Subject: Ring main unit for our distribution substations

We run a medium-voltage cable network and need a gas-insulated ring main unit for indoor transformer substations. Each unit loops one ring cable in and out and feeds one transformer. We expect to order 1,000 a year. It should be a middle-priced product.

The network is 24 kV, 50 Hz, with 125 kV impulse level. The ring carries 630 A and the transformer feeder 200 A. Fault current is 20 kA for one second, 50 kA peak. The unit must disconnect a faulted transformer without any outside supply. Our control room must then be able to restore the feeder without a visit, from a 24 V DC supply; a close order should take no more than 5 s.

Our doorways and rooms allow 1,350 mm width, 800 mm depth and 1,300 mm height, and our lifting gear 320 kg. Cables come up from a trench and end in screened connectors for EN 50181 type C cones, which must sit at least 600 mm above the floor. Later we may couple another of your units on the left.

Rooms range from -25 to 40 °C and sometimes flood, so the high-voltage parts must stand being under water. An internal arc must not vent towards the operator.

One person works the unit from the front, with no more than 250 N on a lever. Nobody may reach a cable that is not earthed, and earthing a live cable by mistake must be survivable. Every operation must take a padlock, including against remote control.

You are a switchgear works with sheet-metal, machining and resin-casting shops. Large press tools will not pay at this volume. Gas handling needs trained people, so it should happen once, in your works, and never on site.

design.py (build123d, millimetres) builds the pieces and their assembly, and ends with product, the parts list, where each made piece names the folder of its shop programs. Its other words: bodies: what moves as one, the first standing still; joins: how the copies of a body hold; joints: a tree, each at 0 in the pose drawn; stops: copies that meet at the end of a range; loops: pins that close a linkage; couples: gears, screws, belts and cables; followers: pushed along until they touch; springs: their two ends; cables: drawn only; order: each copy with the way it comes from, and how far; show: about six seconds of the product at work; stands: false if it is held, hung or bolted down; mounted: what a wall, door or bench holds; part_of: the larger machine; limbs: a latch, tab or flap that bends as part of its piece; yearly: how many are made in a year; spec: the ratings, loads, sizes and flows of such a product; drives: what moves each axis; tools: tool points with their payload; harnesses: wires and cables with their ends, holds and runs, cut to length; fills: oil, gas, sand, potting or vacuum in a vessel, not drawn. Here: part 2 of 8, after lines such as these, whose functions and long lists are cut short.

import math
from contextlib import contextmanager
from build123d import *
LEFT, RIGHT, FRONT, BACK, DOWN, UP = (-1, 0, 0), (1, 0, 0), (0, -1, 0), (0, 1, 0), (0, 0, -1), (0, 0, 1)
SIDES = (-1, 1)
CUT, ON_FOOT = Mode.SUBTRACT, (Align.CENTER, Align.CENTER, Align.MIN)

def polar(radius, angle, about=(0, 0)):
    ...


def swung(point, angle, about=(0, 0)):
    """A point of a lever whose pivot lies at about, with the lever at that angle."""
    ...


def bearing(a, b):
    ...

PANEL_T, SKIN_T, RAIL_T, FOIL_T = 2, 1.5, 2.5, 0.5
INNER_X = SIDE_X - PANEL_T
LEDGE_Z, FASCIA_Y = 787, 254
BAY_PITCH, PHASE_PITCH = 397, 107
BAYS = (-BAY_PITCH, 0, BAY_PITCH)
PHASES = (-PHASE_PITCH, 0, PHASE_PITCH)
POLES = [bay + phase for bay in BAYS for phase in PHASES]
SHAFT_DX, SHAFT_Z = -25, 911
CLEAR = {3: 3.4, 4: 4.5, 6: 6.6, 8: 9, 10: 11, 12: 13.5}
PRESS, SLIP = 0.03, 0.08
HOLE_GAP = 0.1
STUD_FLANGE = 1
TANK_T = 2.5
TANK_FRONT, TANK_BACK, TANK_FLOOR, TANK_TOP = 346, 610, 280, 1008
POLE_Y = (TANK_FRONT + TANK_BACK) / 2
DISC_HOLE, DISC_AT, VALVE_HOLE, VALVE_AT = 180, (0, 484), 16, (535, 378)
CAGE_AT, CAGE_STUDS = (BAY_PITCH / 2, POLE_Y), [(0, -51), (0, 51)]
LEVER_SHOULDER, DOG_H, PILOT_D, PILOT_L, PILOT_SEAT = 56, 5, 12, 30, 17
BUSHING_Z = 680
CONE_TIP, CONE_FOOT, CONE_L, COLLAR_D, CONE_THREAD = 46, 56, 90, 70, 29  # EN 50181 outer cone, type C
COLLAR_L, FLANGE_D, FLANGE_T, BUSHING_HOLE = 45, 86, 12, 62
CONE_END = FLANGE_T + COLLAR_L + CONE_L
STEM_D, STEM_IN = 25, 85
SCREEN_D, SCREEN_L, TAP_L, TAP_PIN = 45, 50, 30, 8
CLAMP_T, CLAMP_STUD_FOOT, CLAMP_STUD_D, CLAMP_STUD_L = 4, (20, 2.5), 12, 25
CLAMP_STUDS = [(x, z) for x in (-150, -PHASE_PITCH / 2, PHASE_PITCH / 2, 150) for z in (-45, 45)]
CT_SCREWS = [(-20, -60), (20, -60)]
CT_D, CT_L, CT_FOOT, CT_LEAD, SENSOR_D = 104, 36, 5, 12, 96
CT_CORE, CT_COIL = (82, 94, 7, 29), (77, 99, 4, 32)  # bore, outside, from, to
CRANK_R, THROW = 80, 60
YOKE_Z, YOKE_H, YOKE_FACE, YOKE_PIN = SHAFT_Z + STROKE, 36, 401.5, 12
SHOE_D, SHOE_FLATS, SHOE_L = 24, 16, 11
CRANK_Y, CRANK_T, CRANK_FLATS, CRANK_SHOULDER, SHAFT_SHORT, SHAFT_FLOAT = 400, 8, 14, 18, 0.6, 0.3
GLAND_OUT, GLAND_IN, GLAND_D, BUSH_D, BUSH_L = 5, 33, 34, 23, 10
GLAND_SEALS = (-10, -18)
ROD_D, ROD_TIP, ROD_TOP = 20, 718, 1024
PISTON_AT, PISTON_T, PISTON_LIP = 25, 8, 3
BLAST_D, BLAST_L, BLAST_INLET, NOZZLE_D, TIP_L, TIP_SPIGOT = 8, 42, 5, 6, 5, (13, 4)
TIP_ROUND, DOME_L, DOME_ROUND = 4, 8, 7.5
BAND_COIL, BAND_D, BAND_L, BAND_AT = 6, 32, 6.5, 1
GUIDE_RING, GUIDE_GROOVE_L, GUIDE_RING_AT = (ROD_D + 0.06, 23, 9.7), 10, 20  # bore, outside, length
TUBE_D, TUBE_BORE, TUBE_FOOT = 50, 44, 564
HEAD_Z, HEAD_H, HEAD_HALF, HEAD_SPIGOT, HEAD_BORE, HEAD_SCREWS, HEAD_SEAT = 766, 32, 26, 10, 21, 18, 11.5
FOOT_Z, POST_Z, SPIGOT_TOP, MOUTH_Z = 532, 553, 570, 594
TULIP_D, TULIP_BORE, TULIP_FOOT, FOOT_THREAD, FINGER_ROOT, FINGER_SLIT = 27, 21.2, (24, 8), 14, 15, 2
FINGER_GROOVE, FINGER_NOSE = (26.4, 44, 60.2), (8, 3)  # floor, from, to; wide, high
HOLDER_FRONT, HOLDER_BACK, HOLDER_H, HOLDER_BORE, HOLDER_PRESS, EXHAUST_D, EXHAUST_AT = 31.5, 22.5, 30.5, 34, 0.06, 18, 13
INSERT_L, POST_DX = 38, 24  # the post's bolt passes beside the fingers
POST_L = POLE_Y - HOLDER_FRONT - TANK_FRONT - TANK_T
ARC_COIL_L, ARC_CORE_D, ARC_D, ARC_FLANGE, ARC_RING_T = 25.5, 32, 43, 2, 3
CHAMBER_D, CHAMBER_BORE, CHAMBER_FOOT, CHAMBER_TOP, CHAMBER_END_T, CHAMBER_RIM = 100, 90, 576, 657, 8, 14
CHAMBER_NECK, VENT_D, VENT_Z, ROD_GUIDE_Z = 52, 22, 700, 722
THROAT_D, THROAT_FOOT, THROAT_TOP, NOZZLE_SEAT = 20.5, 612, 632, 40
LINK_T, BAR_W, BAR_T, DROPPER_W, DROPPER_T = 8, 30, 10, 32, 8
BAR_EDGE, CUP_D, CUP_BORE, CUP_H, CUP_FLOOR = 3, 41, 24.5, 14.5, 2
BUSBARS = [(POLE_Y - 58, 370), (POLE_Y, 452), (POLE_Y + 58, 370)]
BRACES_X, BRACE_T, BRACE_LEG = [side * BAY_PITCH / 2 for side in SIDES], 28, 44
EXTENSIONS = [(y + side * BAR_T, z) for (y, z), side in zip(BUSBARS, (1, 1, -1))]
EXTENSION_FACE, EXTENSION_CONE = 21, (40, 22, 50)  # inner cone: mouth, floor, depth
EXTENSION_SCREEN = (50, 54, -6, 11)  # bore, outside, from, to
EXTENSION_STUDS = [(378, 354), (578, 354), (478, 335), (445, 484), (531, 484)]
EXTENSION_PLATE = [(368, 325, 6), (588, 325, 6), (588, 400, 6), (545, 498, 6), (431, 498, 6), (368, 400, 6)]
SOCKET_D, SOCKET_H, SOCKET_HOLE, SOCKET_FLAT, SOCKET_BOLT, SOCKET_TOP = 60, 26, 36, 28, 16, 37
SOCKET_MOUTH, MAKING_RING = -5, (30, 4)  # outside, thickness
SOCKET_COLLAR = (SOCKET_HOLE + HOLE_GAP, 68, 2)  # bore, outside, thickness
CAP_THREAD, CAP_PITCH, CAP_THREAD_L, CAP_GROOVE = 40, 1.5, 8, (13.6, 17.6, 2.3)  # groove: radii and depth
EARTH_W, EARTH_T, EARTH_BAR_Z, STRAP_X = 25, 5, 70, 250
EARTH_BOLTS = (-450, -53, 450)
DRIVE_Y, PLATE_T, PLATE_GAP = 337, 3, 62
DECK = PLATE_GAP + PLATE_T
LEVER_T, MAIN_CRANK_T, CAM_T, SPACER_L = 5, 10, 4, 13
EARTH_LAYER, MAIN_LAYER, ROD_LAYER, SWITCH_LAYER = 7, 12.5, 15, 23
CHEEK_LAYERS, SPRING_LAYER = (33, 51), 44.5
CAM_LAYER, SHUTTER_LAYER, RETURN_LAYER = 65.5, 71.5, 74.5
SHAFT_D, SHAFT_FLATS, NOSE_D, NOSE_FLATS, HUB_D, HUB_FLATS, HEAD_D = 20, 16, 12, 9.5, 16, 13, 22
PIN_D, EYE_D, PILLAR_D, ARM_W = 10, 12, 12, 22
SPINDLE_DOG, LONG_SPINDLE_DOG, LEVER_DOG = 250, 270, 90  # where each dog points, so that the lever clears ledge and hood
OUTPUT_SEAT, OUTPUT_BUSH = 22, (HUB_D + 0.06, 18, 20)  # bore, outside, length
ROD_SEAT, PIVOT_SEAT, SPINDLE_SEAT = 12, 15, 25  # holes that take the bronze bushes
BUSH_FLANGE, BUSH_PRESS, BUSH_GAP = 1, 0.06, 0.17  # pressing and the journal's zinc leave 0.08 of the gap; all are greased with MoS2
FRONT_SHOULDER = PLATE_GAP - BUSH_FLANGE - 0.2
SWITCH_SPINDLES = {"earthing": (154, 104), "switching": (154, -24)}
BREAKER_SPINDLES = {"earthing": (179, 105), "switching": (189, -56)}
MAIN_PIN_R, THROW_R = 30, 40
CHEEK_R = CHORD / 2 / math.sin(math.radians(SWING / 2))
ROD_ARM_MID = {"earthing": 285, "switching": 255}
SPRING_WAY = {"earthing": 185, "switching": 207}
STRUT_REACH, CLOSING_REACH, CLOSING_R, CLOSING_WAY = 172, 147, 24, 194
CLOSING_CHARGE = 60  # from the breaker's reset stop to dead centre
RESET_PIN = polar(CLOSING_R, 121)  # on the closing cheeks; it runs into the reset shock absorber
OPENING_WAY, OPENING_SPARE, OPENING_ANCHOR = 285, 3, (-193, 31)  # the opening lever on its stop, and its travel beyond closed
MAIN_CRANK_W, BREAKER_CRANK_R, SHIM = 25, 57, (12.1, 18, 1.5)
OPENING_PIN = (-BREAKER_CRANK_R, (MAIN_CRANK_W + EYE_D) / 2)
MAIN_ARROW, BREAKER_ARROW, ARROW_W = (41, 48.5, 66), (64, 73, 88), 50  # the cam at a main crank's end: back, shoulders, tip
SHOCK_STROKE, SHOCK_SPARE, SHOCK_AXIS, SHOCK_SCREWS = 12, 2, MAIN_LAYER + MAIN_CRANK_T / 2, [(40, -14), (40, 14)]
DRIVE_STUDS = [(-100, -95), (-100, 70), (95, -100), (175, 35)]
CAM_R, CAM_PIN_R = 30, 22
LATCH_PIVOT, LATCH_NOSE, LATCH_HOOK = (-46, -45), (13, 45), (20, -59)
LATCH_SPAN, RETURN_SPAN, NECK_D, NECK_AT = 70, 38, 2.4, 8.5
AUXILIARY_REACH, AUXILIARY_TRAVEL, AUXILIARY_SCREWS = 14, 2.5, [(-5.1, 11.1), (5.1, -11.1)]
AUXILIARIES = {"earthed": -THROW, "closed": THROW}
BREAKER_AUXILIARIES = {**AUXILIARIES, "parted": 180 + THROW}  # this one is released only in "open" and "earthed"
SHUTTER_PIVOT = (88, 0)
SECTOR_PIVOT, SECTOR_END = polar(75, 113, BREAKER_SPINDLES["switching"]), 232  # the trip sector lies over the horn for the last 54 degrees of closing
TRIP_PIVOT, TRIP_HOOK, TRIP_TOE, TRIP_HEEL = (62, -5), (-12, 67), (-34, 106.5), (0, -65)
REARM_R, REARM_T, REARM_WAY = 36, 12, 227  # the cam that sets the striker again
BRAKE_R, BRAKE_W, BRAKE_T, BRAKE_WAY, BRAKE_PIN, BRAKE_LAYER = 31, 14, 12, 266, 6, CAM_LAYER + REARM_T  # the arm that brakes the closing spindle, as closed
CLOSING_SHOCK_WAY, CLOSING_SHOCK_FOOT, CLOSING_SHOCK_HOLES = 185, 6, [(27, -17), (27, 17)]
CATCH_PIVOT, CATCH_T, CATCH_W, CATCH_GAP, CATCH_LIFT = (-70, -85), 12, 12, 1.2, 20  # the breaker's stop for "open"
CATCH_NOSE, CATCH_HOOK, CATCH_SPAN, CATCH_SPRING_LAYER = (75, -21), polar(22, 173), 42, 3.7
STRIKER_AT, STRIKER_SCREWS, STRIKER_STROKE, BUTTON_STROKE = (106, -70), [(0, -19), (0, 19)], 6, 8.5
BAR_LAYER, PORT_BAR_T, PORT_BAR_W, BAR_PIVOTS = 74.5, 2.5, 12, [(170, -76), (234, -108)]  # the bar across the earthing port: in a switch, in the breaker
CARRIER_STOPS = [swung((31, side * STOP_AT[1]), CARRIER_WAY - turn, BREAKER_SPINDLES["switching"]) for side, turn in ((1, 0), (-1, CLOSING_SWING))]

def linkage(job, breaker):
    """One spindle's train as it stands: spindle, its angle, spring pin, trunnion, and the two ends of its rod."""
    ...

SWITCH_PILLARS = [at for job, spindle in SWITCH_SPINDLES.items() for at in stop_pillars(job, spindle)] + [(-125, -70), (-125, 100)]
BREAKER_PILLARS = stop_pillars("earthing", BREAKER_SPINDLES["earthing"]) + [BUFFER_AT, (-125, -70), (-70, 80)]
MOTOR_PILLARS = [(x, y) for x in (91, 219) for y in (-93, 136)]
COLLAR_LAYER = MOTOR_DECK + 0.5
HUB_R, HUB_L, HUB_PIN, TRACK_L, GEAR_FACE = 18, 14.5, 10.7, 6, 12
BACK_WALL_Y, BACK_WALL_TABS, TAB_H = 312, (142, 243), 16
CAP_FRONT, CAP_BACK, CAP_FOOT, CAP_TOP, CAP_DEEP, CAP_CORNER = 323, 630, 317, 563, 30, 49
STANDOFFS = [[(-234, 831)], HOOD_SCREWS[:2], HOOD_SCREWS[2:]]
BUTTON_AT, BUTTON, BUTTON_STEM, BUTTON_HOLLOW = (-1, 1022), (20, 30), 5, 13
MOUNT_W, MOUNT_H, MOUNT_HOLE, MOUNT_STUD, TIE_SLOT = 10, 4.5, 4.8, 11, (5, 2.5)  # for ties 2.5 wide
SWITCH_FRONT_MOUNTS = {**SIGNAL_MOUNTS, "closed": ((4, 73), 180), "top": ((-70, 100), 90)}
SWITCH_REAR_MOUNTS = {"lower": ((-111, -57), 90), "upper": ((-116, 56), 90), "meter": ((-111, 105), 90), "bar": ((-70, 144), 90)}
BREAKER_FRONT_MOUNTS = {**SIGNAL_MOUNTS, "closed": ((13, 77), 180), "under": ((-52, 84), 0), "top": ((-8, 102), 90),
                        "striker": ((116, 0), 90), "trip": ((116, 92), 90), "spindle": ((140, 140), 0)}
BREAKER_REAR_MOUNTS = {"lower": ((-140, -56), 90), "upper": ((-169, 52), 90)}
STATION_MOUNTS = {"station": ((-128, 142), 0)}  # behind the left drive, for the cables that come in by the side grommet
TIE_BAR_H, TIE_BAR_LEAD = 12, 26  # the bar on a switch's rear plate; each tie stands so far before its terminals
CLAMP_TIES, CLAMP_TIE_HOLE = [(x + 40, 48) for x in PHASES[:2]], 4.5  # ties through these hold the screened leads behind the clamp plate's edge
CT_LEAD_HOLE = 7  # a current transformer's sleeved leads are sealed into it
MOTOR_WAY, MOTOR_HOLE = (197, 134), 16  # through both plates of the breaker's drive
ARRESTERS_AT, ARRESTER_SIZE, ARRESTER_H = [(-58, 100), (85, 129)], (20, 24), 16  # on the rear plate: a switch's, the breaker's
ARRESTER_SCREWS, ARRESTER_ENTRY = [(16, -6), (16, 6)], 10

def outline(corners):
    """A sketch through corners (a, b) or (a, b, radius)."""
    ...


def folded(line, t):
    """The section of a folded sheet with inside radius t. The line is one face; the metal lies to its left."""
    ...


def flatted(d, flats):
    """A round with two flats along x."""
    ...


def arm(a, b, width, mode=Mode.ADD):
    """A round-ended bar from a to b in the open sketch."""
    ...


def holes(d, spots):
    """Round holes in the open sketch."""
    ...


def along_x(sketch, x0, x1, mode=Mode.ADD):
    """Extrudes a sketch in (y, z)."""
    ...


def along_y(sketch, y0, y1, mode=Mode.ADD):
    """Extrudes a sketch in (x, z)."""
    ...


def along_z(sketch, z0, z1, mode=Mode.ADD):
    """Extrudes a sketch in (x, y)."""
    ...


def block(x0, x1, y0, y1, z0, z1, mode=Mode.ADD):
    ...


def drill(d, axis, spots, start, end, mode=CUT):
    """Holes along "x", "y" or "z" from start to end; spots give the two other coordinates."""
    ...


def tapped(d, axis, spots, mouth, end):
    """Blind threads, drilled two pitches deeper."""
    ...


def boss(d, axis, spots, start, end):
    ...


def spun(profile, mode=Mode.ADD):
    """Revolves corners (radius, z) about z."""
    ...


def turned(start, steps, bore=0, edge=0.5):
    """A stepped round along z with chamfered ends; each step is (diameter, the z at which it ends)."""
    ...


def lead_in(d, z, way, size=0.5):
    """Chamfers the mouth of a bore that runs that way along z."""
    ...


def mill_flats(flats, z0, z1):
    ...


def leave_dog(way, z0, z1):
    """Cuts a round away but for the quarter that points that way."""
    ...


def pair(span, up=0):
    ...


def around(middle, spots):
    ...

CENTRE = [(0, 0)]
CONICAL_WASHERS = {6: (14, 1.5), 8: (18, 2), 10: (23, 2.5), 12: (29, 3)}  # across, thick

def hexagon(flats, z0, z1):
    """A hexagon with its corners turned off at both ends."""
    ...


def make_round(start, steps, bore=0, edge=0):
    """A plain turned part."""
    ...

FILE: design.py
def make_gland():
    """Shaft seal housing: a bush at each end and two O-rings between them."""
    with BuildPart() as part:
        turned(-GLAND_IN, [(GLAND_D, 0), (45, GLAND_OUT)], SHAFT_D + 0.3)
        for z, way in ((-GLAND_IN, 1), (GLAND_OUT, -1)):
            drill(BUSH_D, "z", CENTRE, z, z + way * BUSH_L)
            lead_in(BUSH_D, z, way)
        for z in GLAND_SEALS:
            drill(24.8, "z", CENTRE, z - 2, z + 2)
    return part.part


def make_bursting_disc():
    """Vents an internal arc behind the cable boxes."""
    bore, rim = DISC_HOLE / 2 - 1, DISC_HOLE / 2 + 10
    with BuildPart() as part:
        spun([(bore, 0), (rim, 0), (rim, 6), (bore, 6), (bore, 3.4), (bore / 2, -12.6, 120), (0, -12.6), (0, -13), (bore / 2, -13, 120), (bore, 3)])
    return part.part


def make_filling_valve():
    with BuildPart() as part:
        turned(-TANK_T, [(VALVE_HOLE, 0), (24, 28), (20, 34)])
        hexagon(24, 34, 46)
        boss(8, "y", [(0, 20)], -20, 0)
        drill(8, "z", CENTRE, -TANK_T, 24)
    return part.part


def make_desiccant_cage():
    with BuildPart() as part:
        along_x(folded([(-60, 0), (-40, 0), (-40, 18), (40, 18), (40, 0), (60, 0)], 1), -60, 60)
        along_y(folded([(63, 3), (63, 19), (-63, 19), (-63, 3)], 1), -30, 30)
        drill(12, "z", [(x, y) for x in (-40, -20, 0, 20, 40) for y in (-20, 0, 20)], 18, 19)
        drill(8, "z", CAGE_STUDS, 0, 1)
    return part.part


def make_desiccant_bag():
    with BuildPart() as part:
        block(-61.8, 61.8, -39.8, 39.8, 0, 18 + STUD_FLANGE)
        fillet(part.edges(), 6)
    return part.part


def make_earth_socket():
    """Earthing contact, on a collar in the tank's roof; the rod's end is seen in its bore."""
    inner, outer, deep = CAP_GROOVE
    with BuildPart() as part:
        turned(SOCKET_MOUTH, [(SOCKET_HOLE, SOCKET_COLLAR[2]), (SOCKET_D, SOCKET_H), (CAP_THREAD - 2.4, SOCKET_TOP - CAP_THREAD_L), (CAP_THREAD, SOCKET_TOP)], ROD_D + 1)
        drill(MAKING_RING[0] + HOLE_GAP, "z", CENTRE, SOCKET_MOUTH, SOCKET_MOUTH + MAKING_RING[1])
        drill(BAND_D, "z", CENTRE, BAND_AT, BAND_AT + BAND_L)
        spun([(inner, SOCKET_TOP - deep), (outer, SOCKET_TOP - deep), (outer, SOCKET_TOP), (inner, SOCKET_TOP)], CUT)
        block(-20, 20, SOCKET_FLAT, SOCKET_D, 0, SOCKET_H, CUT)
        tapped(8, "y", [(0, SOCKET_BOLT)], SOCKET_FLAT, SOCKET_FLAT - 11)
    return part.part


def make_making_ring():
    """Tungsten-copper mouth of an earth socket. Closing on a live cable, the arc strikes here and spares the contact band."""
    (outside, t), bore = MAKING_RING, ROD_D / 2 + 0.25
    with BuildPart() as part:
        spun([(bore, 0, 2), (outside / 2, 0), (outside / 2, t), (bore, t)])
    return part.part


def make_sight_cap():
    rim = -CAP_THREAD_L - 1
    with BuildPart() as part:
        spun([(CAP_THREAD / 2, rim), (23, rim), (22.7, 3, 2), (14.5, 3, 1), (14, 16, 6), (0, 16), (0, 13), (11.1, 13, 3), (11.6, 0), (CAP_THREAD / 2, 0, 0.75)])
    return part.part


# ================================================================ Bushings
def seal_groove():
    """The ring is stretched onto its inner wall."""
    spun([(34.3, 0), (39.6, 0), (39.6, 3.1), (34.3, 3.1)], CUT)


STEM = [(STEM_D, -40), (STEM_D - 2, -34), (STEM_D, 60), (STEM_D - 2, 66), (STEM_D, CONE_END + 0.5)]
SHIELD_SEAT, SHIELD_HUB, SHIELD_RIM, TONGUE_L = -56, -44, -19, 36
EXTENSION_STEM = [(28, -65), (22, SHIELD_SEAT), (20, EXTENSION_FACE - EXTENSION_CONE[2] + 0.5)]
INSERT = [(0, 0), (12.5, 0, 6), (12.5, 28, 2), (7.5, 28), (7.5, INSERT_L), (0, INSERT_L)]


def make_cable_bushing():
    """Epoxy body with the outer cone of EN 50181, type C. z = 0 is the tank's face."""
    foot = FLANGE_T + COLLAR_L
    stem, screen = make_round(-STEM_IN, STEM), make_bushing_screen()
    with BuildPart() as part:
        spun([(0, 6 - STEM_IN), (20, 6 - STEM_IN, 4), (22, -58, 2), (29, -56, 2), (29, -50, 2), (24, -48, 2), (30, -8), (30, 0), (FLANGE_D / 2, 0),
              (FLANGE_D / 2, FLANGE_T, 1), (COLLAR_D / 2, FLANGE_T), (COLLAR_D / 2, foot, 1), (CONE_FOOT / 2, foot), (CONE_TIP / 2, CONE_END, 1.5), (0, CONE_END)])
        seal_groove()
        add([stem, screen], mode=CUT)
        drill(3, "y", [(0, FLANGE_T / 2)], SCREEN_D / 2 - 1, FLANGE_D)
    return part.part


def make_bushing_stem():
    with BuildPart() as part:
        turned(-STEM_IN, STEM)
        tapped(16, "z", CENTRE, STEM[-1][1], CONE_END - CONE_THREAD)
        tapped(12, "z", CENTRE, -STEM_IN, 24 - STEM_IN)
    return part.part


def make_bushing_screen():
    """Capacitive screen that feeds the voltage lamps."""
    with BuildPart() as part:
        turned(-SCREEN_L / 2, [(SCREEN_D, SCREEN_L / 2)], SCREEN_D - 2, 0)
        drill(3, "y", [(0, FLANGE_T / 2)], 0, SCREEN_D)
    return part.part


def make_screen_tap():
    return make_round(0, [(3, TAP_L)], edge=0.3)


SCREEN_TAP = Pos(0, SCREEN_D / 2 - 1, FLANGE_T / 2) * Rot(-90, 0, 0)


def make_bushing_clamp():
    with BuildPart() as part:
        with BuildSketch():
            add(outline([(-160, -70, 6), (160, -70, 6), (160, 55, 6), (-160, 55, 6)]))
            holes(COLLAR_D + 1, [(x, 0) for x in PHASES])
            holes(7, CLAMP_STUDS)
            holes(CLAMP_TIE_HOLE, CLAMP_TIES)
            holes(6, [spot for x in PHASES for spot in around((x, 0), CT_SCREWS)])
        extrude(amount=CLAMP_T)
    return part.part


def make_extension_bushing():
    mouth, floor, deep = EXTENSION_CONE
    stem, shield, screen = make_round(-70, EXTENSION_STEM), make_extension_shield(), make_extension_screen()
    with BuildPart() as part:
        spun([(0, -64), (30, -64, 10), (30, 0), (FLANGE_D / 2, 0), (FLANGE_D / 2, FLANGE_T, 1), (33, FLANGE_T), (33, EXTENSION_FACE, 1),
              (mouth / 2, EXTENSION_FACE), (floor / 2, EXTENSION_FACE - deep), (0, EXTENSION_FACE - deep)])
        seal_groove()
        add(stem, mode=CUT)
        add([shield, screen], mode=CUT)
        drill(3, "x", [(0, FLANGE_T / 2)], EXTENSION_SCREEN[0] / 2, FLANGE_D)
    return part.part


def make_extension_shield():
    """Bell on the stem, buried in the resin: it keeps the field off the air that is trapped at the cone's floor."""
    bore = (EXTENSION_STEM[-1][0] - 2 * PRESS) / 2
    with BuildPart() as part:
        spun([(bore, SHIELD_SEAT), (23, SHIELD_SEAT, 4), (23, SHIELD_RIM, 1.6), (19.5, SHIELD_RIM, 1.6), (19.5, SHIELD_HUB, 1), (bore, SHIELD_HUB)])
    return part.part


def make_extension_screen():
    """Earthed ring in the resin. It reaches past the tank's wall, so that the gas in the wall's hole is free of field."""
    bore, outside, start, end = EXTENSION_SCREEN
    with BuildPart() as part:
        spun([(d / 2, z, 0.9) for d, z in ((bore, start), (outside, start), (outside, end), (bore, end))])
        drill(3, "x", [(0, FLANGE_T / 2)], 0, outside)
    return part.part


EXTENSION_TAP = Pos(EXTENSION_SCREEN[0] / 2, 0, FLANGE_T / 2) * Rot(0, 90, 0)


def make_extension_stem():
    """Socket for the coupling pin outside; a tongue for the busbar inside."""
    joint, end = -INNER_X - POLES[0], EXTENSION_STEM[-1][1]
    with BuildPart() as part:
        turned(joint - 15, EXTENSION_STEM)
        mill_flats(BAR_T, joint - 15, joint - 15 + TONGUE_L)
        drill(CLEAR[10], "y", [(0, joint)], -BAR_T, BAR_T)
        drill(14, "z", CENTRE, end - 22, end)
    return part.part


def make_extension_plug():
    mouth, floor, deep = EXTENSION_CONE
    cap = CAP_DEEP + PANEL_T - SKIN_T - EXTENSION_FACE
    with BuildPart() as part:
        spun([(0, -deep), (floor / 2 + 0.2, -deep, 2), (mouth / 2 + 0.2, 0), (31, 0), (31, cap, 3), (0, cap)])
    return part.part


def make_extension_clamp():
    with BuildPart() as part:
        with BuildSketch(Plane.YZ):
            add(outline(EXTENSION_PLATE))
            holes(67, EXTENSIONS)
            holes(7, EXTENSION_STUDS)
        extrude(amount=CLAMP_T)
    return part.part


def ring_with_foot(d, length):
    along_z(outline([(-29, -69, 6), (29, -69, 6), (29, -30), (-29, -30)]), 0, CT_FOOT)
    spun([(0, 0), (d / 2, 0), (d / 2 - 0.5, length, 2), (0, length)])
    spun([(0, 0), (COLLAR_D / 2 + 0.5, 0), (COLLAR_D / 2 + 1, length), (0, length)], CUT)
    drill(CLEAR[6], "z", CT_SCREWS, 0, CT_FOOT)


def make_transformer_core():
    bore, outside, start, end = CT_CORE
    return make_round(start, [(outside, end)], bore)


def make_transformer_winding():
    bore, outside, start, end = CT_COIL
    core = make_transformer_core()
    with BuildPart() as part:
        turned(start, [(outside, end)], bore, 0)
        add(core, mode=CUT)
        drill(3, "y", [(0, CT_LEAD)], CT_CORE[0] / 2 + 1, outside)  # where its two ends come out
    return part.part


def make_transformer_resin():
    bore, outside, start, end = CT_COIL
    with BuildPart() as part:
        ring_with_foot(CT_D, CT_L)
        spun([(bore / 2, start), (outside / 2, start), (outside / 2, end), (bore / 2, end)], CUT)
        drill(CT_LEAD_HOLE, "y", [(0, CT_LEAD)], bore / 2 + 1, CT_D)
    return part.part


def make_fault_sensor():
    with BuildPart() as part:
        ring_with_foot(SENSOR_D, 22)
    return part.part


# ================================================================ Poles and bars
POST_INSERTS = [Pos(0, 0, STUD_FLANGE + INSERT_L) * Rot(180, 0, 0), Pos(0, 0, POST_L - INSERT_L)]


def make_post_insulator():
    ribs = [corner for z in (22, 44, 66) for corner in ((20, z - 3, 2), (27, z, 2), (27, z + 6, 2), (20, z + 9, 2))]
    insert = make_post_insert(False)
    with BuildPart() as part:
        spun([(0, 0), (22, 0), *ribs, (20, POST_L - 0.5, 2), (0, POST_L - 0.5)])
        drill(21, "z", CENTRE, 0, STUD_FLANGE)
        add([place * insert for place in POST_INSERTS], mode=CUT)
    return part.part


def make_post_insert(drilled=True):
    """Its rounded head anchors it in the resin and shields the place where the neck comes out."""
    with BuildPart() as part:
        spun(INSERT)
        if drilled:
            tapped(10, "z", CENTRE, INSERT_L, INSERT_L - 17)
    return part.part


LINK_RISE = HEAD_Z + HEAD_H / 2 - BUSHING_Z
LINK_PLAN = [(-25, -19, 15), (25, -19, 15), (25, LINK_RISE + 10, 6), (-25, LINK_RISE + 10, 6)]


def make_pole_link():
    """From the bushing's stem up to the pole head."""
    with BuildPart() as part:
        with BuildSketch():
            add(outline(LINK_PLAN))
            holes(CLEAR[12], CENTRE)
            holes(6, pair(2 * HEAD_SCREWS, LINK_RISE))
        extrude(amount=LINK_T)
    return part.part


HEAD_FACE = TANK_FRONT + STEM_IN + LINK_T - POLE_Y


def forged_block(corners, high, stock):
    """As forged, with draft and rounded edges; stock lies under it."""
    with BuildPart(mode=Mode.PRIVATE) as part:
        plan = outline(corners)
        extrude(plan, high, dir=UP, taper=3)
        fillet(part.edges().group_by(Axis.Z)[-1], 3)
        if stock:
            extrude(plan, stock, dir=DOWN, taper=3)
    return part.part


def pole_head_body(stock=0):
    face = HEAD_FACE - 3.5
    return forged_block([(-HEAD_HALF, face, 5), (HEAD_HALF, face, 5), (HEAD_HALF, HEAD_HALF, 20), (-HEAD_HALF, HEAD_HALF, 20)], HEAD_H, stock)


def make_pole_head():
    """Sliding contact of the rod, which runs in its PTFE ring and on the piston, clear of the bore. It closes the top of the puffer."""
    screws, body = pair(2 * HEAD_SCREWS, HEAD_H / 2), pole_head_body()
    with BuildPart() as part:
        add(body)
        block(-HEAD_HALF, HEAD_HALF, HEAD_FACE - 10, HEAD_FACE, 0, HEAD_H, CUT)
        turned(-HEAD_SPIGOT, [(TUBE_BORE - 0.2, 1)], edge=0.5)
        drill(HEAD_BORE, "z", CENTRE, -HEAD_SPIGOT, HEAD_H)
        drill(BAND_D, "z", CENTRE, BAND_AT, BAND_AT + BAND_L)
        drill(GUIDE_RING[1], "z", CENTRE, GUIDE_RING_AT, GUIDE_RING_AT + GUIDE_GROOVE_L)
        drill(CLEAR[6], "y", screws, HEAD_FACE, HEAD_HALF)
        drill(CONICAL_WASHERS[6][0] + 1, "y", screws, HEAD_SEAT, HEAD_HALF)
    return part.part


def make_contact_band():
    """Forty canted coils, each pressed down 0.8 by the rod. Drawn as the hollow ring that they fill when so pressed"""
    with BuildPart() as part:
        with BuildSketch(Plane.XZ):
            with Locations(((ROD_D + BAND_COIL) / 2, BAND_L / 2)):
                Circle(BAND_COIL / 2 + PRESS)
                Circle(BAND_COIL / 2 - 0.7, mode=CUT)
        revolve(axis=Axis.Z, revolution_arc=350)
    return part.part


def make_slit_ring(bore, outside, length):
    """It springs into its groove."""
    with BuildPart() as part:
        turned(0, [(outside, length)], bore, 0)
        block(0, outside, -0.5, 0.5, 0, length, CUT)
    return part.part


def make_contact_rod(puffer=True):
    """Moving contact, with a seat for a tip at each end. In a load switch, gas from above the piston enters the cross hole and blows out of the lower tip."""
    top, seat = ROD_TOP - ROD_TIP - DOME_L, TIP_SPIGOT[1] + 0.5
    with BuildPart() as part:
        turned(TIP_L, [(ROD_D, top)], edge=0)
        drill(TIP_SPIGOT[0], "z", CENTRE, TIP_L, TIP_L + seat)
        drill(TIP_SPIGOT[0], "z", CENTRE, top, top - seat)
        drill(5, "y", [(0, YOKE_Z - ROD_TIP)], -ROD_D, ROD_D)
        if puffer:
            drill(BLAST_D, "z", CENTRE, 0, BLAST_L)
            for z in (PISTON_AT - 1.3, PISTON_AT + PISTON_T):
                spun([(9.5, z), (11, z), (11, z + 1.3), (9.5, z + 1.3)], CUT)
            drill(BLAST_INLET, "x", [(0, PISTON_AT + PISTON_T + 5)], -ROD_D, ROD_D)
    return part.part


def make_breaker_rod():
    """It has no piston for the arc's pressure to drive."""
    return make_contact_rod(False)


def make_arcing_tip(length=TIP_L, edge=TIP_ROUND, bore=NOZZLE_D):
    """Tungsten-copper nose of the rod, flush with it: it makes first and breaks last."""
    spigot, end = TIP_SPIGOT[0] / 2 - 0.05, length + TIP_SPIGOT[1]
    with BuildPart() as part:
        spun([(bore / 2, 0, min(bore, 1)), (ROD_D / 2, 0, edge), (ROD_D / 2, length), (spigot, length), (spigot, end), (bore / 2, end)])
    return part.part


def make_earthing_tip():
    """Domed, because it faces the earth socket while the rod is live."""
    return make_arcing_tip(DOME_L, DOME_ROUND, 0)


def make_puffer_piston():
    """Its body guides the rod, with room to swell; the gas presses its thin lip to the tube."""
    bore, body, lip, top = (ROD_D + 0.04) / 2, TUBE_BORE / 2 - 0.2, TUBE_BORE / 2 + PRESS, PISTON_T + PISTON_LIP
    with BuildPart() as part:
        spun([(bore, 0), (body - 0.5, 0), (body, 0.5), (body, PISTON_T), (lip, top), (lip - 1, top), (body - 1, PISTON_T), (bore, PISTON_T)])
    return part.part


def make_pole_tube():
    """A load switch's puffer cylinder, bonded to head and holder. The gas that the arc heats can leave only through the arc's own root, down the hollow fixed contact."""
    return make_round(0, [(TUBE_D, HEAD_Z - TUBE_FOOT)], TUBE_BORE)


HOLDER_FLOOR, HOLDER_SPIGOT = TUBE_FOOT - FOOT_Z - TULIP_FOOT[1], SPIGOT_TOP - TUBE_FOOT


def tulip_holder_body(stock=0):
    side, ear, front, back = -TUBE_D / 2, POST_DX + 12.5, HOLDER_FRONT + 3.5, -HOLDER_BACK - 3.5
    return forged_block([(side, back, 22), (ear, back, 5), (ear, front, 5), (side, front, 30)], HOLDER_H, stock)


def make_tulip_holder():
    """Carries the fixed contact on the post, and turns the exhaust to the rear, away from the other phases. z = 0 is the tube's seat; z points down and y forward."""
    body = tulip_holder_body()
    with BuildPart() as part:
        add(body)
        for y, way in ((HOLDER_FRONT, 1), (-HOLDER_BACK, -1)):
            block(-TUBE_D, TUBE_D, y, y + way * 10, 0, HOLDER_H, CUT)
        turned(-HOLDER_SPIGOT, [(TUBE_BORE - 0.2, 1)])
        drill(HOLDER_BORE, "z", CENTRE, -HOLDER_SPIGOT, HOLDER_FLOOR)
        drill(TULIP_FOOT[0], "z", CENTRE, HOLDER_FLOOR, HOLDER_H)
        drill(EXHAUST_D, "y", [(0, EXHAUST_AT)], -HOLDER_BACK, 0)
        drill(CLEAR[10], "y", [(POST_DX, TUBE_FOOT - POST_Z)], -HOLDER_BACK, HOLDER_FRONT)
    return part.part


def make_tulip_contact():
    """Fixed contact: six long fingers of 95 N/mm, drawn as they lie on the rod. The spring round them presses each on with 38 N,
    and closes them by 0.3 when the rod is out. The dropper is bolted to its foot."""
    mouth, lip, bore = MOUTH_Z - FOOT_Z, ROD_D / 2, TULIP_BORE / 2
    floor, low, high = FINGER_GROOVE
    with BuildPart() as part:
        turned(0, [(TULIP_FOOT[0] + HOLDER_PRESS, TULIP_FOOT[1]), (TULIP_D, low), (floor, high), (TULIP_D, mouth)], 10)
        spun([(0, FOOT_THREAD), (bore, FOOT_THREAD), (bore, mouth - 6), (lip, mouth - 3), (lip, mouth - 1), (lip + 0.5, mouth), (0, mouth)], CUT)
        with BuildSketch(Plane.XY.offset(FINGER_ROOT)):
            for k in range(3):
                Rectangle(2 * TULIP_D, FINGER_SLIT, rotation=60 * k)
        extrude(amount=mouth, mode=CUT)
    return part.part


def make_arcing_nose():
    """Tungsten-copper end of one finger. It stands clear of the closed rod, and springs in onto the arcing tip as the silvered lips run off it."""
    (wide, high), face = FINGER_NOSE, ROD_D / 2 + 0.05
    with BuildPart() as part:
        along_x(outline([(face, 0), (face + 3, 0), (face + 3, high, 1), (face, high, 1)]), -wide / 2, wide / 2)
    return part.part


def make_arc_core():
    """Steel bush inside the coil, slit against eddy currents. Its flange carries the coil, and its foot sits in the holder."""
    with BuildPart() as part:
        turned(-HOLDER_SPIGOT, [(HOLDER_BORE + HOLDER_PRESS, 0), (ARC_D, ARC_FLANGE), (ARC_CORE_D, ARC_COIL_L)], TULIP_D + 2, 0.3)
        block(-ARC_D, ARC_D, -0.5, 0.5, ARC_FLANGE + 1, ARC_COIL_L, CUT)
    return part.part


def make_arc_coil():
    """Six turns of strip from the core's flange to the arc ring, drawn as one ring"""
    return make_round(0, [(ARC_D, ARC_COIL_L)], ARC_CORE_D + 0.1)


def make_arc_ring():
    """Hollow electrode: the tip draws the arc from the nose through its bore, where it takes root and puts the coil in circuit."""
    bore, rim = ROD_D / 2 + 0.4, ARC_D / 2 - 2
    with BuildPart() as part:
        spun([(bore, 0, 1), (rim, 0), (rim, ARC_RING_T, 2), (bore, ARC_RING_T, 1.5)])
    return part.part

def make_arc_chamber():
    """The breaker's expansion volume. The arc fills it to some 7 bar, and at current zero it blows back through arc ring and nozzle. The neck vents to the rear."""
    bore, outside, neck, seat, roof, guide = CHAMBER_BORE / 2, CHAMBER_D / 2, CHAMBER_NECK / 2, NOZZLE_SEAT / 2, CHAMBER_TOP - CHAMBER_END_T, TUBE_BORE / 2
    with BuildPart() as part:
        spun([(bore, CHAMBER_FOOT), (outside, CHAMBER_FOOT, 1), (outside, CHAMBER_TOP, 10), (neck, CHAMBER_TOP, 3), (neck, HEAD_Z), (guide, HEAD_Z), (guide, ROD_GUIDE_Z),
              (seat + 1, ROD_GUIDE_Z), (seat + 1, CHAMBER_TOP), (seat, CHAMBER_TOP), (seat, roof), (bore, roof, 6)])
        drill(VENT_D, "y", [(0, VENT_Z)], 0, CHAMBER_NECK)
    return part.part


def make_chamber_floor():
    """Bonded onto the tulip holder and into the arc chamber."""
    bore, hub, rim, floor, top = TUBE_BORE / 2, CHAMBER_NECK / 2, CHAMBER_BORE / 2 - 0.1, CHAMBER_FOOT + CHAMBER_END_T, CHAMBER_FOOT + CHAMBER_RIM
    with BuildPart() as part:
        spun([(bore, TUBE_FOOT), (hub, TUBE_FOOT), (hub, CHAMBER_FOOT, 3), (rim, CHAMBER_FOOT), (rim, top, 1), (rim - 4, top, 1), (rim - 5, floor, 3), (bore, floor, 1)])
    return part.part


def make_arc_nozzle():
    """The rod plugs its throat while the pressure builds up. It keeps the arc off the resin, and snaps into the chamber's roof."""
    throat, seat, roof, barb, top = THROAT_D / 2, NOZZLE_SEAT / 2 - 0.05, CHAMBER_TOP - CHAMBER_END_T, CHAMBER_TOP + 0.1, CHAMBER_TOP + 5
    with BuildPart() as part:
        spun([(throat, THROAT_FOOT, 2), (17, THROAT_FOOT, 3), (17, roof - 4), (seat + 4.5, roof - 4), (seat + 4.5, roof), (seat, roof), (seat, barb), (seat + 0.6, barb),
              (seat + 0.6, barb + 1), (seat - 0.5, top), (16, top), (throat, THROAT_TOP)])
    return part.part


def make_rod_guide():
    """Second guide of a breaker's rod, shut in between the chamber's step and the pole head, from which it keeps the hot gas."""
    bore, length = ROD_D + 0.25, HEAD_Z - HEAD_SPIGOT - ROD_GUIDE_Z - 0.3
    with BuildPart() as part:
        turned(0, [(TUBE_BORE - 0.2, length)], bore, 0.3)
        lead_in(bore, length, -1)
    return part.part


def make_yoke(drilled=True):
    """Insulating crossbar of three rods; the crank's shoe runs in the blind slot of its nose."""
    near, far, face = SHAFT_DX + polar(CRANK_R, THROW)[0], SHAFT_DX + CRANK_R, YOKE_FACE - POLE_Y
    end = PHASE_PITCH + 20
    with BuildPart() as part:
        along_z(outline([(-end, 18, 14), (-end, -18, 14), (near - 45, -18, 20), (near - 26, face, 4), (far + 26, face, 4), (far + 40, -18, 20), (end, -18, 14), (end, 18, 14)]), -YOKE_H / 2, YOKE_H / 2)
        with BuildSketch(Plane.XZ.offset(-face)):
            arm((near - 11, 0), (far + 11, 0), SHOE_FLATS + 0.2)
        extrude(amount=-13, mode=CUT)
        drill(ROD_D + 0.2, "z", [(x, 0) for x in PHASES], -YOKE_H, YOKE_H)
        if drilled:
            drill(5, "y", [(x, 0) for x in PHASES], -20, 20)
    return part.part


def make_tank_crank():
    with BuildPart() as part:
        with BuildSketch():
            Circle(17)
            arm((0, 0), (CRANK_R, 0), 26)
            add(flatted(SHAFT_D + HOLE_GAP, CRANK_FLATS + HOLE_GAP), mode=CUT)
            holes(PIN_D, [(CRANK_R, 0)])
        extrude(amount=CRANK_T)
    return part.part


def make_yoke_pin():
    """Its head keeps the shoe on, and the floor of the yoke's slot keeps it in the crank."""
    return make_round(-SHOE_L - 2, [(15, -SHOE_L - 0.3), (YOKE_PIN, 0), (PIN_D + PRESS, CRANK_T)], edge=0.5)


def make_yoke_shoe():
    """Turns on the crank's pin and slides in the yoke's slot."""
    with BuildPart() as part:
        turned(-SHOE_L, [(SHOE_D, 0)], YOKE_PIN + HOLE_GAP, 0.3)
        mill_flats(SHOE_FLATS, -SHOE_L, 0)
    return part.part


def dropper_line(phase):
    y, z = BUSBARS[phase][0] - POLE_Y - BAR_T / 2 - DROPPER_T, BUSBARS[phase][1] - FOOT_Z
    jog = [(-28, 0), (-28, -30), (y, -52)] if phase == 1 else [(-26, 0), (y, -21)]
    return [(18, 0), *jog, (y, z - BAR_W / 2)]


def make_dropper(phase):
    """From the underside of a tulip to its busbar. The rear phase takes the front one's, turned about."""
    y, end = dropper_line(phase)[-1]
    with BuildPart() as part:
        along_x(folded(dropper_line(phase), DROPPER_T), -DROPPER_W / 2, DROPPER_W / 2)
        flanks = [edge for edge in part.edges() if abs(edge.center().X) > 1]
        fillet([edge for edge in flanks if abs(edge.length - DROPPER_T) > 0.001], BAR_EDGE)
        drill(CLEAR[10], "z", CENTRE, -DROPPER_T, 0)
        drill(CLEAR[10], "y", [(0, end + BAR_W / 2)], y, y + DROPPER_T)
    return part.part


def make_busbar(phase):
    joints = sorted({POLES[0], *POLES[phase::3]})
    with BuildPart() as part:
        with BuildSketch(Plane.YZ.offset(joints[0] - 15)):
            RectangleRounded(BAR_T, BAR_W, BAR_EDGE)
        extrude(amount=joints[-1] - joints[0] + 30)
        drill(CLEAR[10], "y", [(x, 0) for x in joints], -BAR_T, BAR_T)
        if phase != 1:
            drill(5, "y", [(x, 0) for x in BRACES_X], -BAR_T, BAR_T)
    return part.part


def make_shield_cup():
    """Clamped under the head and under the nut of a busbar joint: their edges lie sunk behind its round rim."""
    hole, bore, outside = CLEAR[10] / 2, CUP_BORE / 2, CUP_D / 2
    with BuildPart() as part:
        spun([(hole, 0), (outside, 0, 4), (outside, CUP_H, 5), (bore, CUP_H, 3), (bore, CUP_FLOOR), (hole, CUP_FLOOR)])
    return part.part


def make_busbar_brace(drilled=True):
    """Straddles the three busbars between two bays, and takes the short-circuit forces among them: 1.1 kN on each leg give 14 MPa in its crown."""
    (side, low), (_, high) = [(y - POLE_Y, z) for y, z in BUSBARS[:0:-1]]
    foot, leg = low - BAR_W / 2, BRACE_LEG / 2
    half = [(side - leg, foot, 3), (side + leg, foot, 3), (side + leg, low + 36, 20), (leg + 4, high + 60, 12)]
    with BuildPart() as part:
        with BuildSketch(Plane.YZ):
            add(outline([*half, *[(-y, z, r) for y, z, r in half[::-1]], (leg - side, low + 22, 12), (-12, high - BAR_W / 2, 3), (12, high - BAR_W / 2, 3), (side - leg, low + 22, 12)]))
            with Locations(*[(y - POLE_Y, z - 5) for y, z in BUSBARS]):
                RectangleRounded(BAR_T + 0.6, BAR_W + 10.6, 3, mode=CUT)
        extrude(amount=BRACE_T / 2, both=True)
        if drilled:
            drill(5 + HOLE_GAP, "y", [(0, low)], -side - leg, side + leg)
    return part.part


def make_earth_collector():
    with BuildPart() as part:
        with BuildSketch():
            Rectangle(2 * POLES[-1] + 30, EARTH_W)
            holes(CLEAR[8], [(x, 0) for x in POLES])
            holes(CLEAR[10], [(STRAP_X, 0)])
        extrude(amount=EARTH_T)
    return part.part


def strap_line():
    top, foot, start, wall = TANK_TOP + SOCKET_BOLT, EARTH_BAR_Z, POLE_Y + SOCKET_FLAT + 2 * EARTH_T, BACK_WALL_Y
    return [(start, top - EARTH_W / 2), (start, top + 28), (TANK_BACK + 5, top + 28), (TANK_BACK + 5, foot + 40), (wall, foot + 40), (wall, foot - EARTH_W / 2)]


def make_earth_strap():
    (start, _), *_, (wall, _) = strap_line()
    with BuildPart() as part:
        along_x(folded(strap_line(), EARTH_T), -EARTH_W / 2, EARTH_W / 2)
        drill(CLEAR[10], "y", [(0, TANK_TOP + SOCKET_BOLT)], start - EARTH_T, start)
        drill(CLEAR[10], "y", [(0, EARTH_BAR_Z)], wall, wall + EARTH_T)
    return part.part


def make_earth_bar():
    """Its M10 screws, in nuts welded behind the wall, take the lugs of the cable screens and of the station earth."""
    with BuildPart() as part:
        with BuildSketch():
            Rectangle(2 * EARTH_BOLTS[-1] + 30, EARTH_W)
            holes(CLEAR[10], [(x, 0) for x in (*EARTH_BOLTS, STRAP_X)])
        extrude(amount=EARTH_T)
    return part.part


# ================================================================ Drives
def on_drive(spot, bay):
    """A place (x, z) of the fascia, counted from that bay's contact shaft."""
    return (spot[0] - bay - SHAFT_DX, spot[1] - SHAFT_Z)


LATCH_POST = (LATCH_PIVOT[0] + LATCH_HOOK[0] - LATCH_SPAN, LATCH_PIVOT[1] + LATCH_HOOK[1])
TRIP_POST = (TRIP_PIVOT[0] + TRIP_HOOK[0] - RETURN_SPAN, TRIP_PIVOT[1] + TRIP_HOOK[1])
SWITCH_PLATE_WAIST = 116
SWITCH_PLATE = [(-150, -112, 6), (202, -112, 6), (202, 0, 4), (190, 10, 4), (190, 50, 4), (202, 60, 4), (202, 150, 6), (120, 150, 6), (104, SWITCH_PLATE_WAIST, 6),
                (-108, SWITCH_PLATE_WAIST, 6), (-124, 150, 6), (-150, 150, 6)]
TIE_BAR_PLATE = [*SWITCH_PLATE[:7], SWITCH_PLATE[-1]]  # the rear plate keeps a bar across its waist, to which the looms are tied
TIE_BAR_WINDOW = [(x, y, 6) for x, y in ((-108, SWITCH_PLATE_WAIST), (104, SWITCH_PLATE_WAIST), (104, SWITCH_PLATE[-1][1] - TIE_BAR_H), (-108, SWITCH_PLATE[-1][1] - TIE_BAR_H))]
BREAKER_PLATE_NOTCH = 110  # passes the signal loom between relay, trip lamp and trip button
BREAKER_PLATE = [(-150, -118, 6), (242, -118, 6), (242, 151, 6), (50, 151, 6), (30, 129, 6), (9, 129, 6), (9, BREAKER_PLATE_NOTCH, 6), (-16, BREAKER_PLATE_NOTCH, 4), (-16, 94, 4),
                 (-150, 94, 6), (-204, 41, 8), (-204, 21, 8), (-150, -30, 6)]
PLATE_MOUNTS = [[SWITCH_REAR_MOUNTS, SWITCH_FRONT_MOUNTS], [BREAKER_REAR_MOUNTS, BREAKER_FRONT_MOUNTS]]
FRONT_WINDOW, REAR_WINDOW, UPPER_WINDOW, SWITCH_WINDOW = (-92, 0, 44, 90), (-58, 0, 50, 100), (100, 52, 100, 56), (85, -52, 80, 56)  # middle, wide, high
RESET_SHOCK_AT = polar(EYE_D / 2 + SHOCK_SPARE, 90, swung(RESET_PIN, CLOSING_WAY + CLOSING_CHARGE, BREAKER_SPINDLES["switching"]))
RESET_SHOCK_SCREWS = [swung(spot, 90, RESET_SHOCK_AT) for spot in SHOCK_SCREWS]
CLOSING_SHOCK_AT = polar(BRAKE_W / 2 + SHOCK_SPARE, CLOSING_SHOCK_WAY, polar(BRAKE_R, BRAKE_WAY, BREAKER_SPINDLES["switching"]))
CLOSING_SHOCK_STUDS = [swung(spot, CLOSING_SHOCK_WAY, CLOSING_SHOCK_AT) for spot in CLOSING_SHOCK_HOLES]
CATCH_EYE = swung(CATCH_HOOK, 90 + CATCH_LIFT, CATCH_PIVOT)
CATCH_POST = polar(CATCH_SPAN, 183, CATCH_EYE)
SECTOR_HOOK = polar(77, 155, BREAKER_SPINDLES["switching"])
SECTOR_POST = polar(CATCH_SPAN, 180, SECTOR_HOOK)
BAR_HOOKS = [(135, -101), (237, 30)]
BAR_POSTS = [polar(RETURN_SPAN, way, hook) for way, hook in zip((0, 180), BAR_HOOKS)]


def switch_screws(axis, cam_r, way):
    """The screws of a micro switch whose plunger rides on a cam about that axis."""
    return [swung(spot, way, polar(cam_r + AUXILIARY_REACH, way, axis)) for spot in AUXILIARY_SCREWS]


def open_shock(breaker):
    """Where the shock absorber for the open position stands, and its screws."""
    spot = polar((BREAKER_ARROW if breaker else MAIN_ARROW)[-1] + SHOCK_SPARE, 180)
    return spot, [swung(hole, 180, spot) for hole in SHOCK_SCREWS]


def make_drive_plate(breaker, front):
    trains = [linkage(job, breaker) for job in SWITCH_SPINDLES]
    with BuildPart() as part:
        with BuildSketch():
            add(outline(BREAKER_PLATE if breaker else SWITCH_PLATE if front else TIE_BAR_PLATE))
            holes(MOUNT_HOLE, [spot for spot, _ in PLATE_MOUNTS[breaker][front].values()])
            holes(6.2, BREAKER_PILLARS if breaker else SWITCH_PILLARS)
            holes(PIVOT_SEAT, [train["trunnion"] for train in trains] + [OPENING_ANCHOR] * breaker)
            holes(SPINDLE_SEAT if front else PIVOT_SEAT, [train["spindle"] for train in trains])
            holes(NOSE_D + 0.3 if front else 26, CENTRE)
            if breaker:
                holes((NOSE_D if front else 8) + HOLE_GAP, [TRIP_PIVOT])
                holes(EYE_D + HOLE_GAP, [CATCH_PIVOT])
                holes(MOTOR_HOLE, [MOTOR_WAY])
            elif not front:
                add(outline(TIE_BAR_WINDOW), mode=CUT)
                holes(MOUNT_HOLE, [spot for spot, _ in STATION_MOUNTS.values()])
            for x, y, wide, high in [FRONT_WINDOW if front else REAR_WINDOW, UPPER_WINDOW] + [SWITCH_WINDOW] * (not breaker):
                with Locations((x, y)):
                    RectangleRounded(wide, high, 8, mode=CUT)
            if front:
                holes(6, [LATCH_PIVOT, BAR_PIVOTS[breaker]])
                holes(6.2 if breaker else 6, [SHUTTER_PIVOT])
                holes(4, [LATCH_POST, BAR_POSTS[breaker]])
                holes(3, [spot for way in (BREAKER_AUXILIARIES if breaker else AUXILIARIES).values() for spot in switch_screws((0, 0), CAM_R, way)])
                holes(6, [on_drive(spot, bay) for bay, spots in zip(BAYS, STANDOFFS) for spot in spots if breaker == (bay == 0)])
            else:
                holes(CLEAR[8], DRIVE_STUDS)
                holes(6.2, open_shock(breaker)[1])
                holes(4, around(ARRESTERS_AT[breaker], ARRESTER_SCREWS))
            if breaker and front:
                button = on_drive(BUTTON_AT, 0)
                holes(4, [TRIP_POST, *around(STRIKER_AT, STRIKER_SCREWS)])
                holes(6, MOTOR_PILLARS + CLOSING_SHOCK_STUDS)
                holes(6.2, RESET_SHOCK_SCREWS)
                with BuildLine(mode=Mode.PRIVATE):
                    path = CenterArc((0, 0), math.hypot(*OPENING_PIN), bearing((0, 0), OPENING_PIN) - 0.5, 1 - THROW - OPENING_SPARE)
                SlotArc(path, EYE_D + 1, mode=CUT)
                holes(6.3, around(button, [(0, BUTTON_STEM)]))
                with Locations((button[0], TRIP_PIVOT[1] + TRIP_TOE[1] + 1)):
                    RectangleRounded(14, 4, 1, mode=CUT)
            elif breaker:
                holes(PILLAR_D, [*CARRIER_STOPS, SECTOR_PIVOT])
                holes(4, [CATCH_POST, SECTOR_POST])
        extrude(amount=PLATE_T)
    return part.part


def make_pillar():
    """Spaces the plates; those beside a spindle are its stops."""
    with BuildPart() as part:
        turned(0, [(PILLAR_D, PLATE_GAP)])
        tapped(6, "z", CENTRE, 0, 10)
        tapped(6, "z", CENTRE, PLATE_GAP, PLATE_GAP - 10)
    return part.part


def make_spindle_bush():
    """Pressed into a drive plate from behind; z = 0 is the plate's rear face."""
    return make_round(-BUSH_FLANGE, [(28, 0), (SPINDLE_SEAT + BUSH_PRESS, PLATE_T)], HEAD_D + BUSH_GAP, 0.3)


def make_pivot_bush():
    """For the trunnions and the spindles' tails."""
    return make_round(-BUSH_FLANGE, [(17, 0), (PIVOT_SEAT + BUSH_PRESS, PLATE_T)], EYE_D + BUSH_GAP, 0.3)


def make_rod_bush():
    return make_round(0, [(ROD_SEAT + BUSH_PRESS, LEVER_T)], PIN_D + BUSH_GAP, 0.3)


def make_stop_pin():
    return make_round(0, [(PILLAR_D, PLATE_T + EARTH_LAYER - 0.5)], edge=0.5)


def make_spacer():
    return make_round(0, [(25, SPACER_L)], SHAFT_D + 0.2, 0.3)


STANDOFF_L = DRIVE_Y - DECK - FASCIA_Y - SKIN_T


def make_standoff():
    with BuildPart() as part:
        with BuildSketch():
            RegularPolygon(5, 6, major_radius=False)
        extrude(amount=STANDOFF_L)
        drill(6, "z", CENTRE, 0, STANDOFF_L)
    return part.part


def make_contact_shaft():
    """One piece from the crank in the gas to the detent cam. The crank is bolted against the shoulders of its flats, which leaves the shaft its float in the gland.
    Ramps of 30 degrees above the shoulders lead the O-rings on."""
    start, collar, clip = DRIVE_Y - CRANK_Y + SHAFT_SHORT, DRIVE_Y - TANK_FRONT + GLAND_OUT + SHAFT_FLOAT, SWITCH_LAYER + LEVER_T + 0.2
    cam_clip, end, ramp = CAM_LAYER + CAM_T, CAM_LAYER + CAM_T + 4, (CRANK_SHOULDER / 2, DRIVE_Y - CRANK_Y + CRANK_T)
    with BuildPart() as part:
        turned(start, [(SHAFT_D, collar), (24, EARTH_LAYER - 0.2), (SHAFT_D, MAIN_LAYER + MAIN_CRANK_T + 0.2), (HUB_D, clip), (12, clip + 1.35), (HUB_D, clip + 3),
                       (NOSE_D, cam_clip), (9, cam_clip + 1.15), (NOSE_D, end)], edge=1.5)
        for side in SIDES:
            along_x(outline([(side * y, z) for y, z in ((CRANK_FLATS / 2, start), (CRANK_FLATS / 2, ramp[1]), ramp, polar(6, 60, ramp), (SHAFT_D, start))]), -SHAFT_D, SHAFT_D, CUT)
        mill_flats(SHAFT_FLATS, MAIN_LAYER, MAIN_LAYER + MAIN_CRANK_T + 0.2)
        mill_flats(NOSE_FLATS, CAM_LAYER, end)
        tapped(8, "z", CENTRE, start, start + 18)
    return part.part


def make_spindle(extra=0, milled=True):
    """One dog on its head meets one on the lever, so the spindle can run 180 degrees ahead of the hand."""
    groove, shoulder, end = CHEEK_LAYERS[0], CHEEK_LAYERS[1] + LEVER_T, SHUTTER_LAYER - 0.5 + extra
    hub = EARTH_LAYER + OUTPUT_BUSH[2] + 0.2
    with BuildPart() as part:
        turned(-PLATE_T - 1, [(NOSE_D, 0.2), (HUB_D - 0.03, hub), (SHAFT_D, groove - 1.3), (19, groove), (SHAFT_D, shoulder), (25, FRONT_SHOULDER), (HEAD_D, end)])
        drill(PILOT_D + 0.2, "z", CENTRE, end - 14, end)
        if milled:
            mill_flats(HUB_FLATS, 0.2, EARTH_LAYER - 0.5)
            mill_flats(SHAFT_FLATS, hub, shoulder)
            leave_dog(LONG_SPINDLE_DOG if extra else SPINDLE_DOG, end - DOG_H - 0.5, end)
        if milled and extra:
            drill(5, "x", [(0, COLLAR_LAYER + HUB_PIN), (0, CAM_LAYER + REARM_T / 2)], -HEAD_D, HEAD_D)
            drill(BRAKE_PIN, "y", [(0, BRAKE_LAYER + BRAKE_T / 2)], -HEAD_D, HEAD_D)
    return part.part


def make_cheek(job):
    """Two on each spindle: one arm for the spring, one for the rod."""
    spring, rod = (CHEEK_R, 0), polar(CHEEK_R, ROD_ARM_MID[job] - SPRING_WAY[job])
    with BuildPart() as part:
        with BuildSketch():
            Circle(17)
            arm((0, 0), spring, ARM_W)
            arm((0, 0), rod, ARM_W)
            add(outline([(0, 0), spring, rod]))
            add(flatted(SHAFT_D + HOLE_GAP, SHAFT_FLATS + HOLE_GAP), mode=CUT)
            holes(PIN_D, [spring])
            holes(EYE_D, [rod])
        extrude(amount=LEVER_T)
    return part.part


def make_closing_cheek():
    """One arm for the spring, one for the shock absorber."""
    pins = [(CLOSING_R, 0), RESET_PIN]
    with BuildPart() as part:
        with BuildSketch():
            Circle(17)
            for pin in pins:
                arm((0, 0), pin, ARM_W)
            add(flatted(SHAFT_D + HOLE_GAP, SHAFT_FLATS + HOLE_GAP), mode=CUT)
            holes(PIN_D, pins)
        extrude(amount=LEVER_T)
    return part.part


def make_main_crank(arrow=MAIN_ARROW):
    """Its arrow head runs into a shock absorber as the contacts come to "open" from either side, and leaves it freely."""
    back, shoulder, tip = arrow
    half = [(0, MAIN_CRANK_W / 2, 0), (back, MAIN_CRANK_W / 2, 2), (back, ARROW_W / 2, 2), (shoulder, ARROW_W / 2, 2)]
    with BuildPart() as part:
        with BuildSketch():
            Circle(17.5)
            add(outline([*[(x, -y, r) for x, y, r in half], (tip, 0, 2), *half[::-1]]))
            add(flatted(SHAFT_D + HOLE_GAP, SHAFT_FLATS + HOLE_GAP), mode=CUT)
            holes(PIN_D, [(MAIN_PIN_R, 0)])
        extrude(amount=MAIN_CRANK_T)
    return part.part


def make_breaker_crank():
    """A longer main crank: between open and closed, its flank bears on the opening pin."""
    return make_main_crank(BREAKER_ARROW)
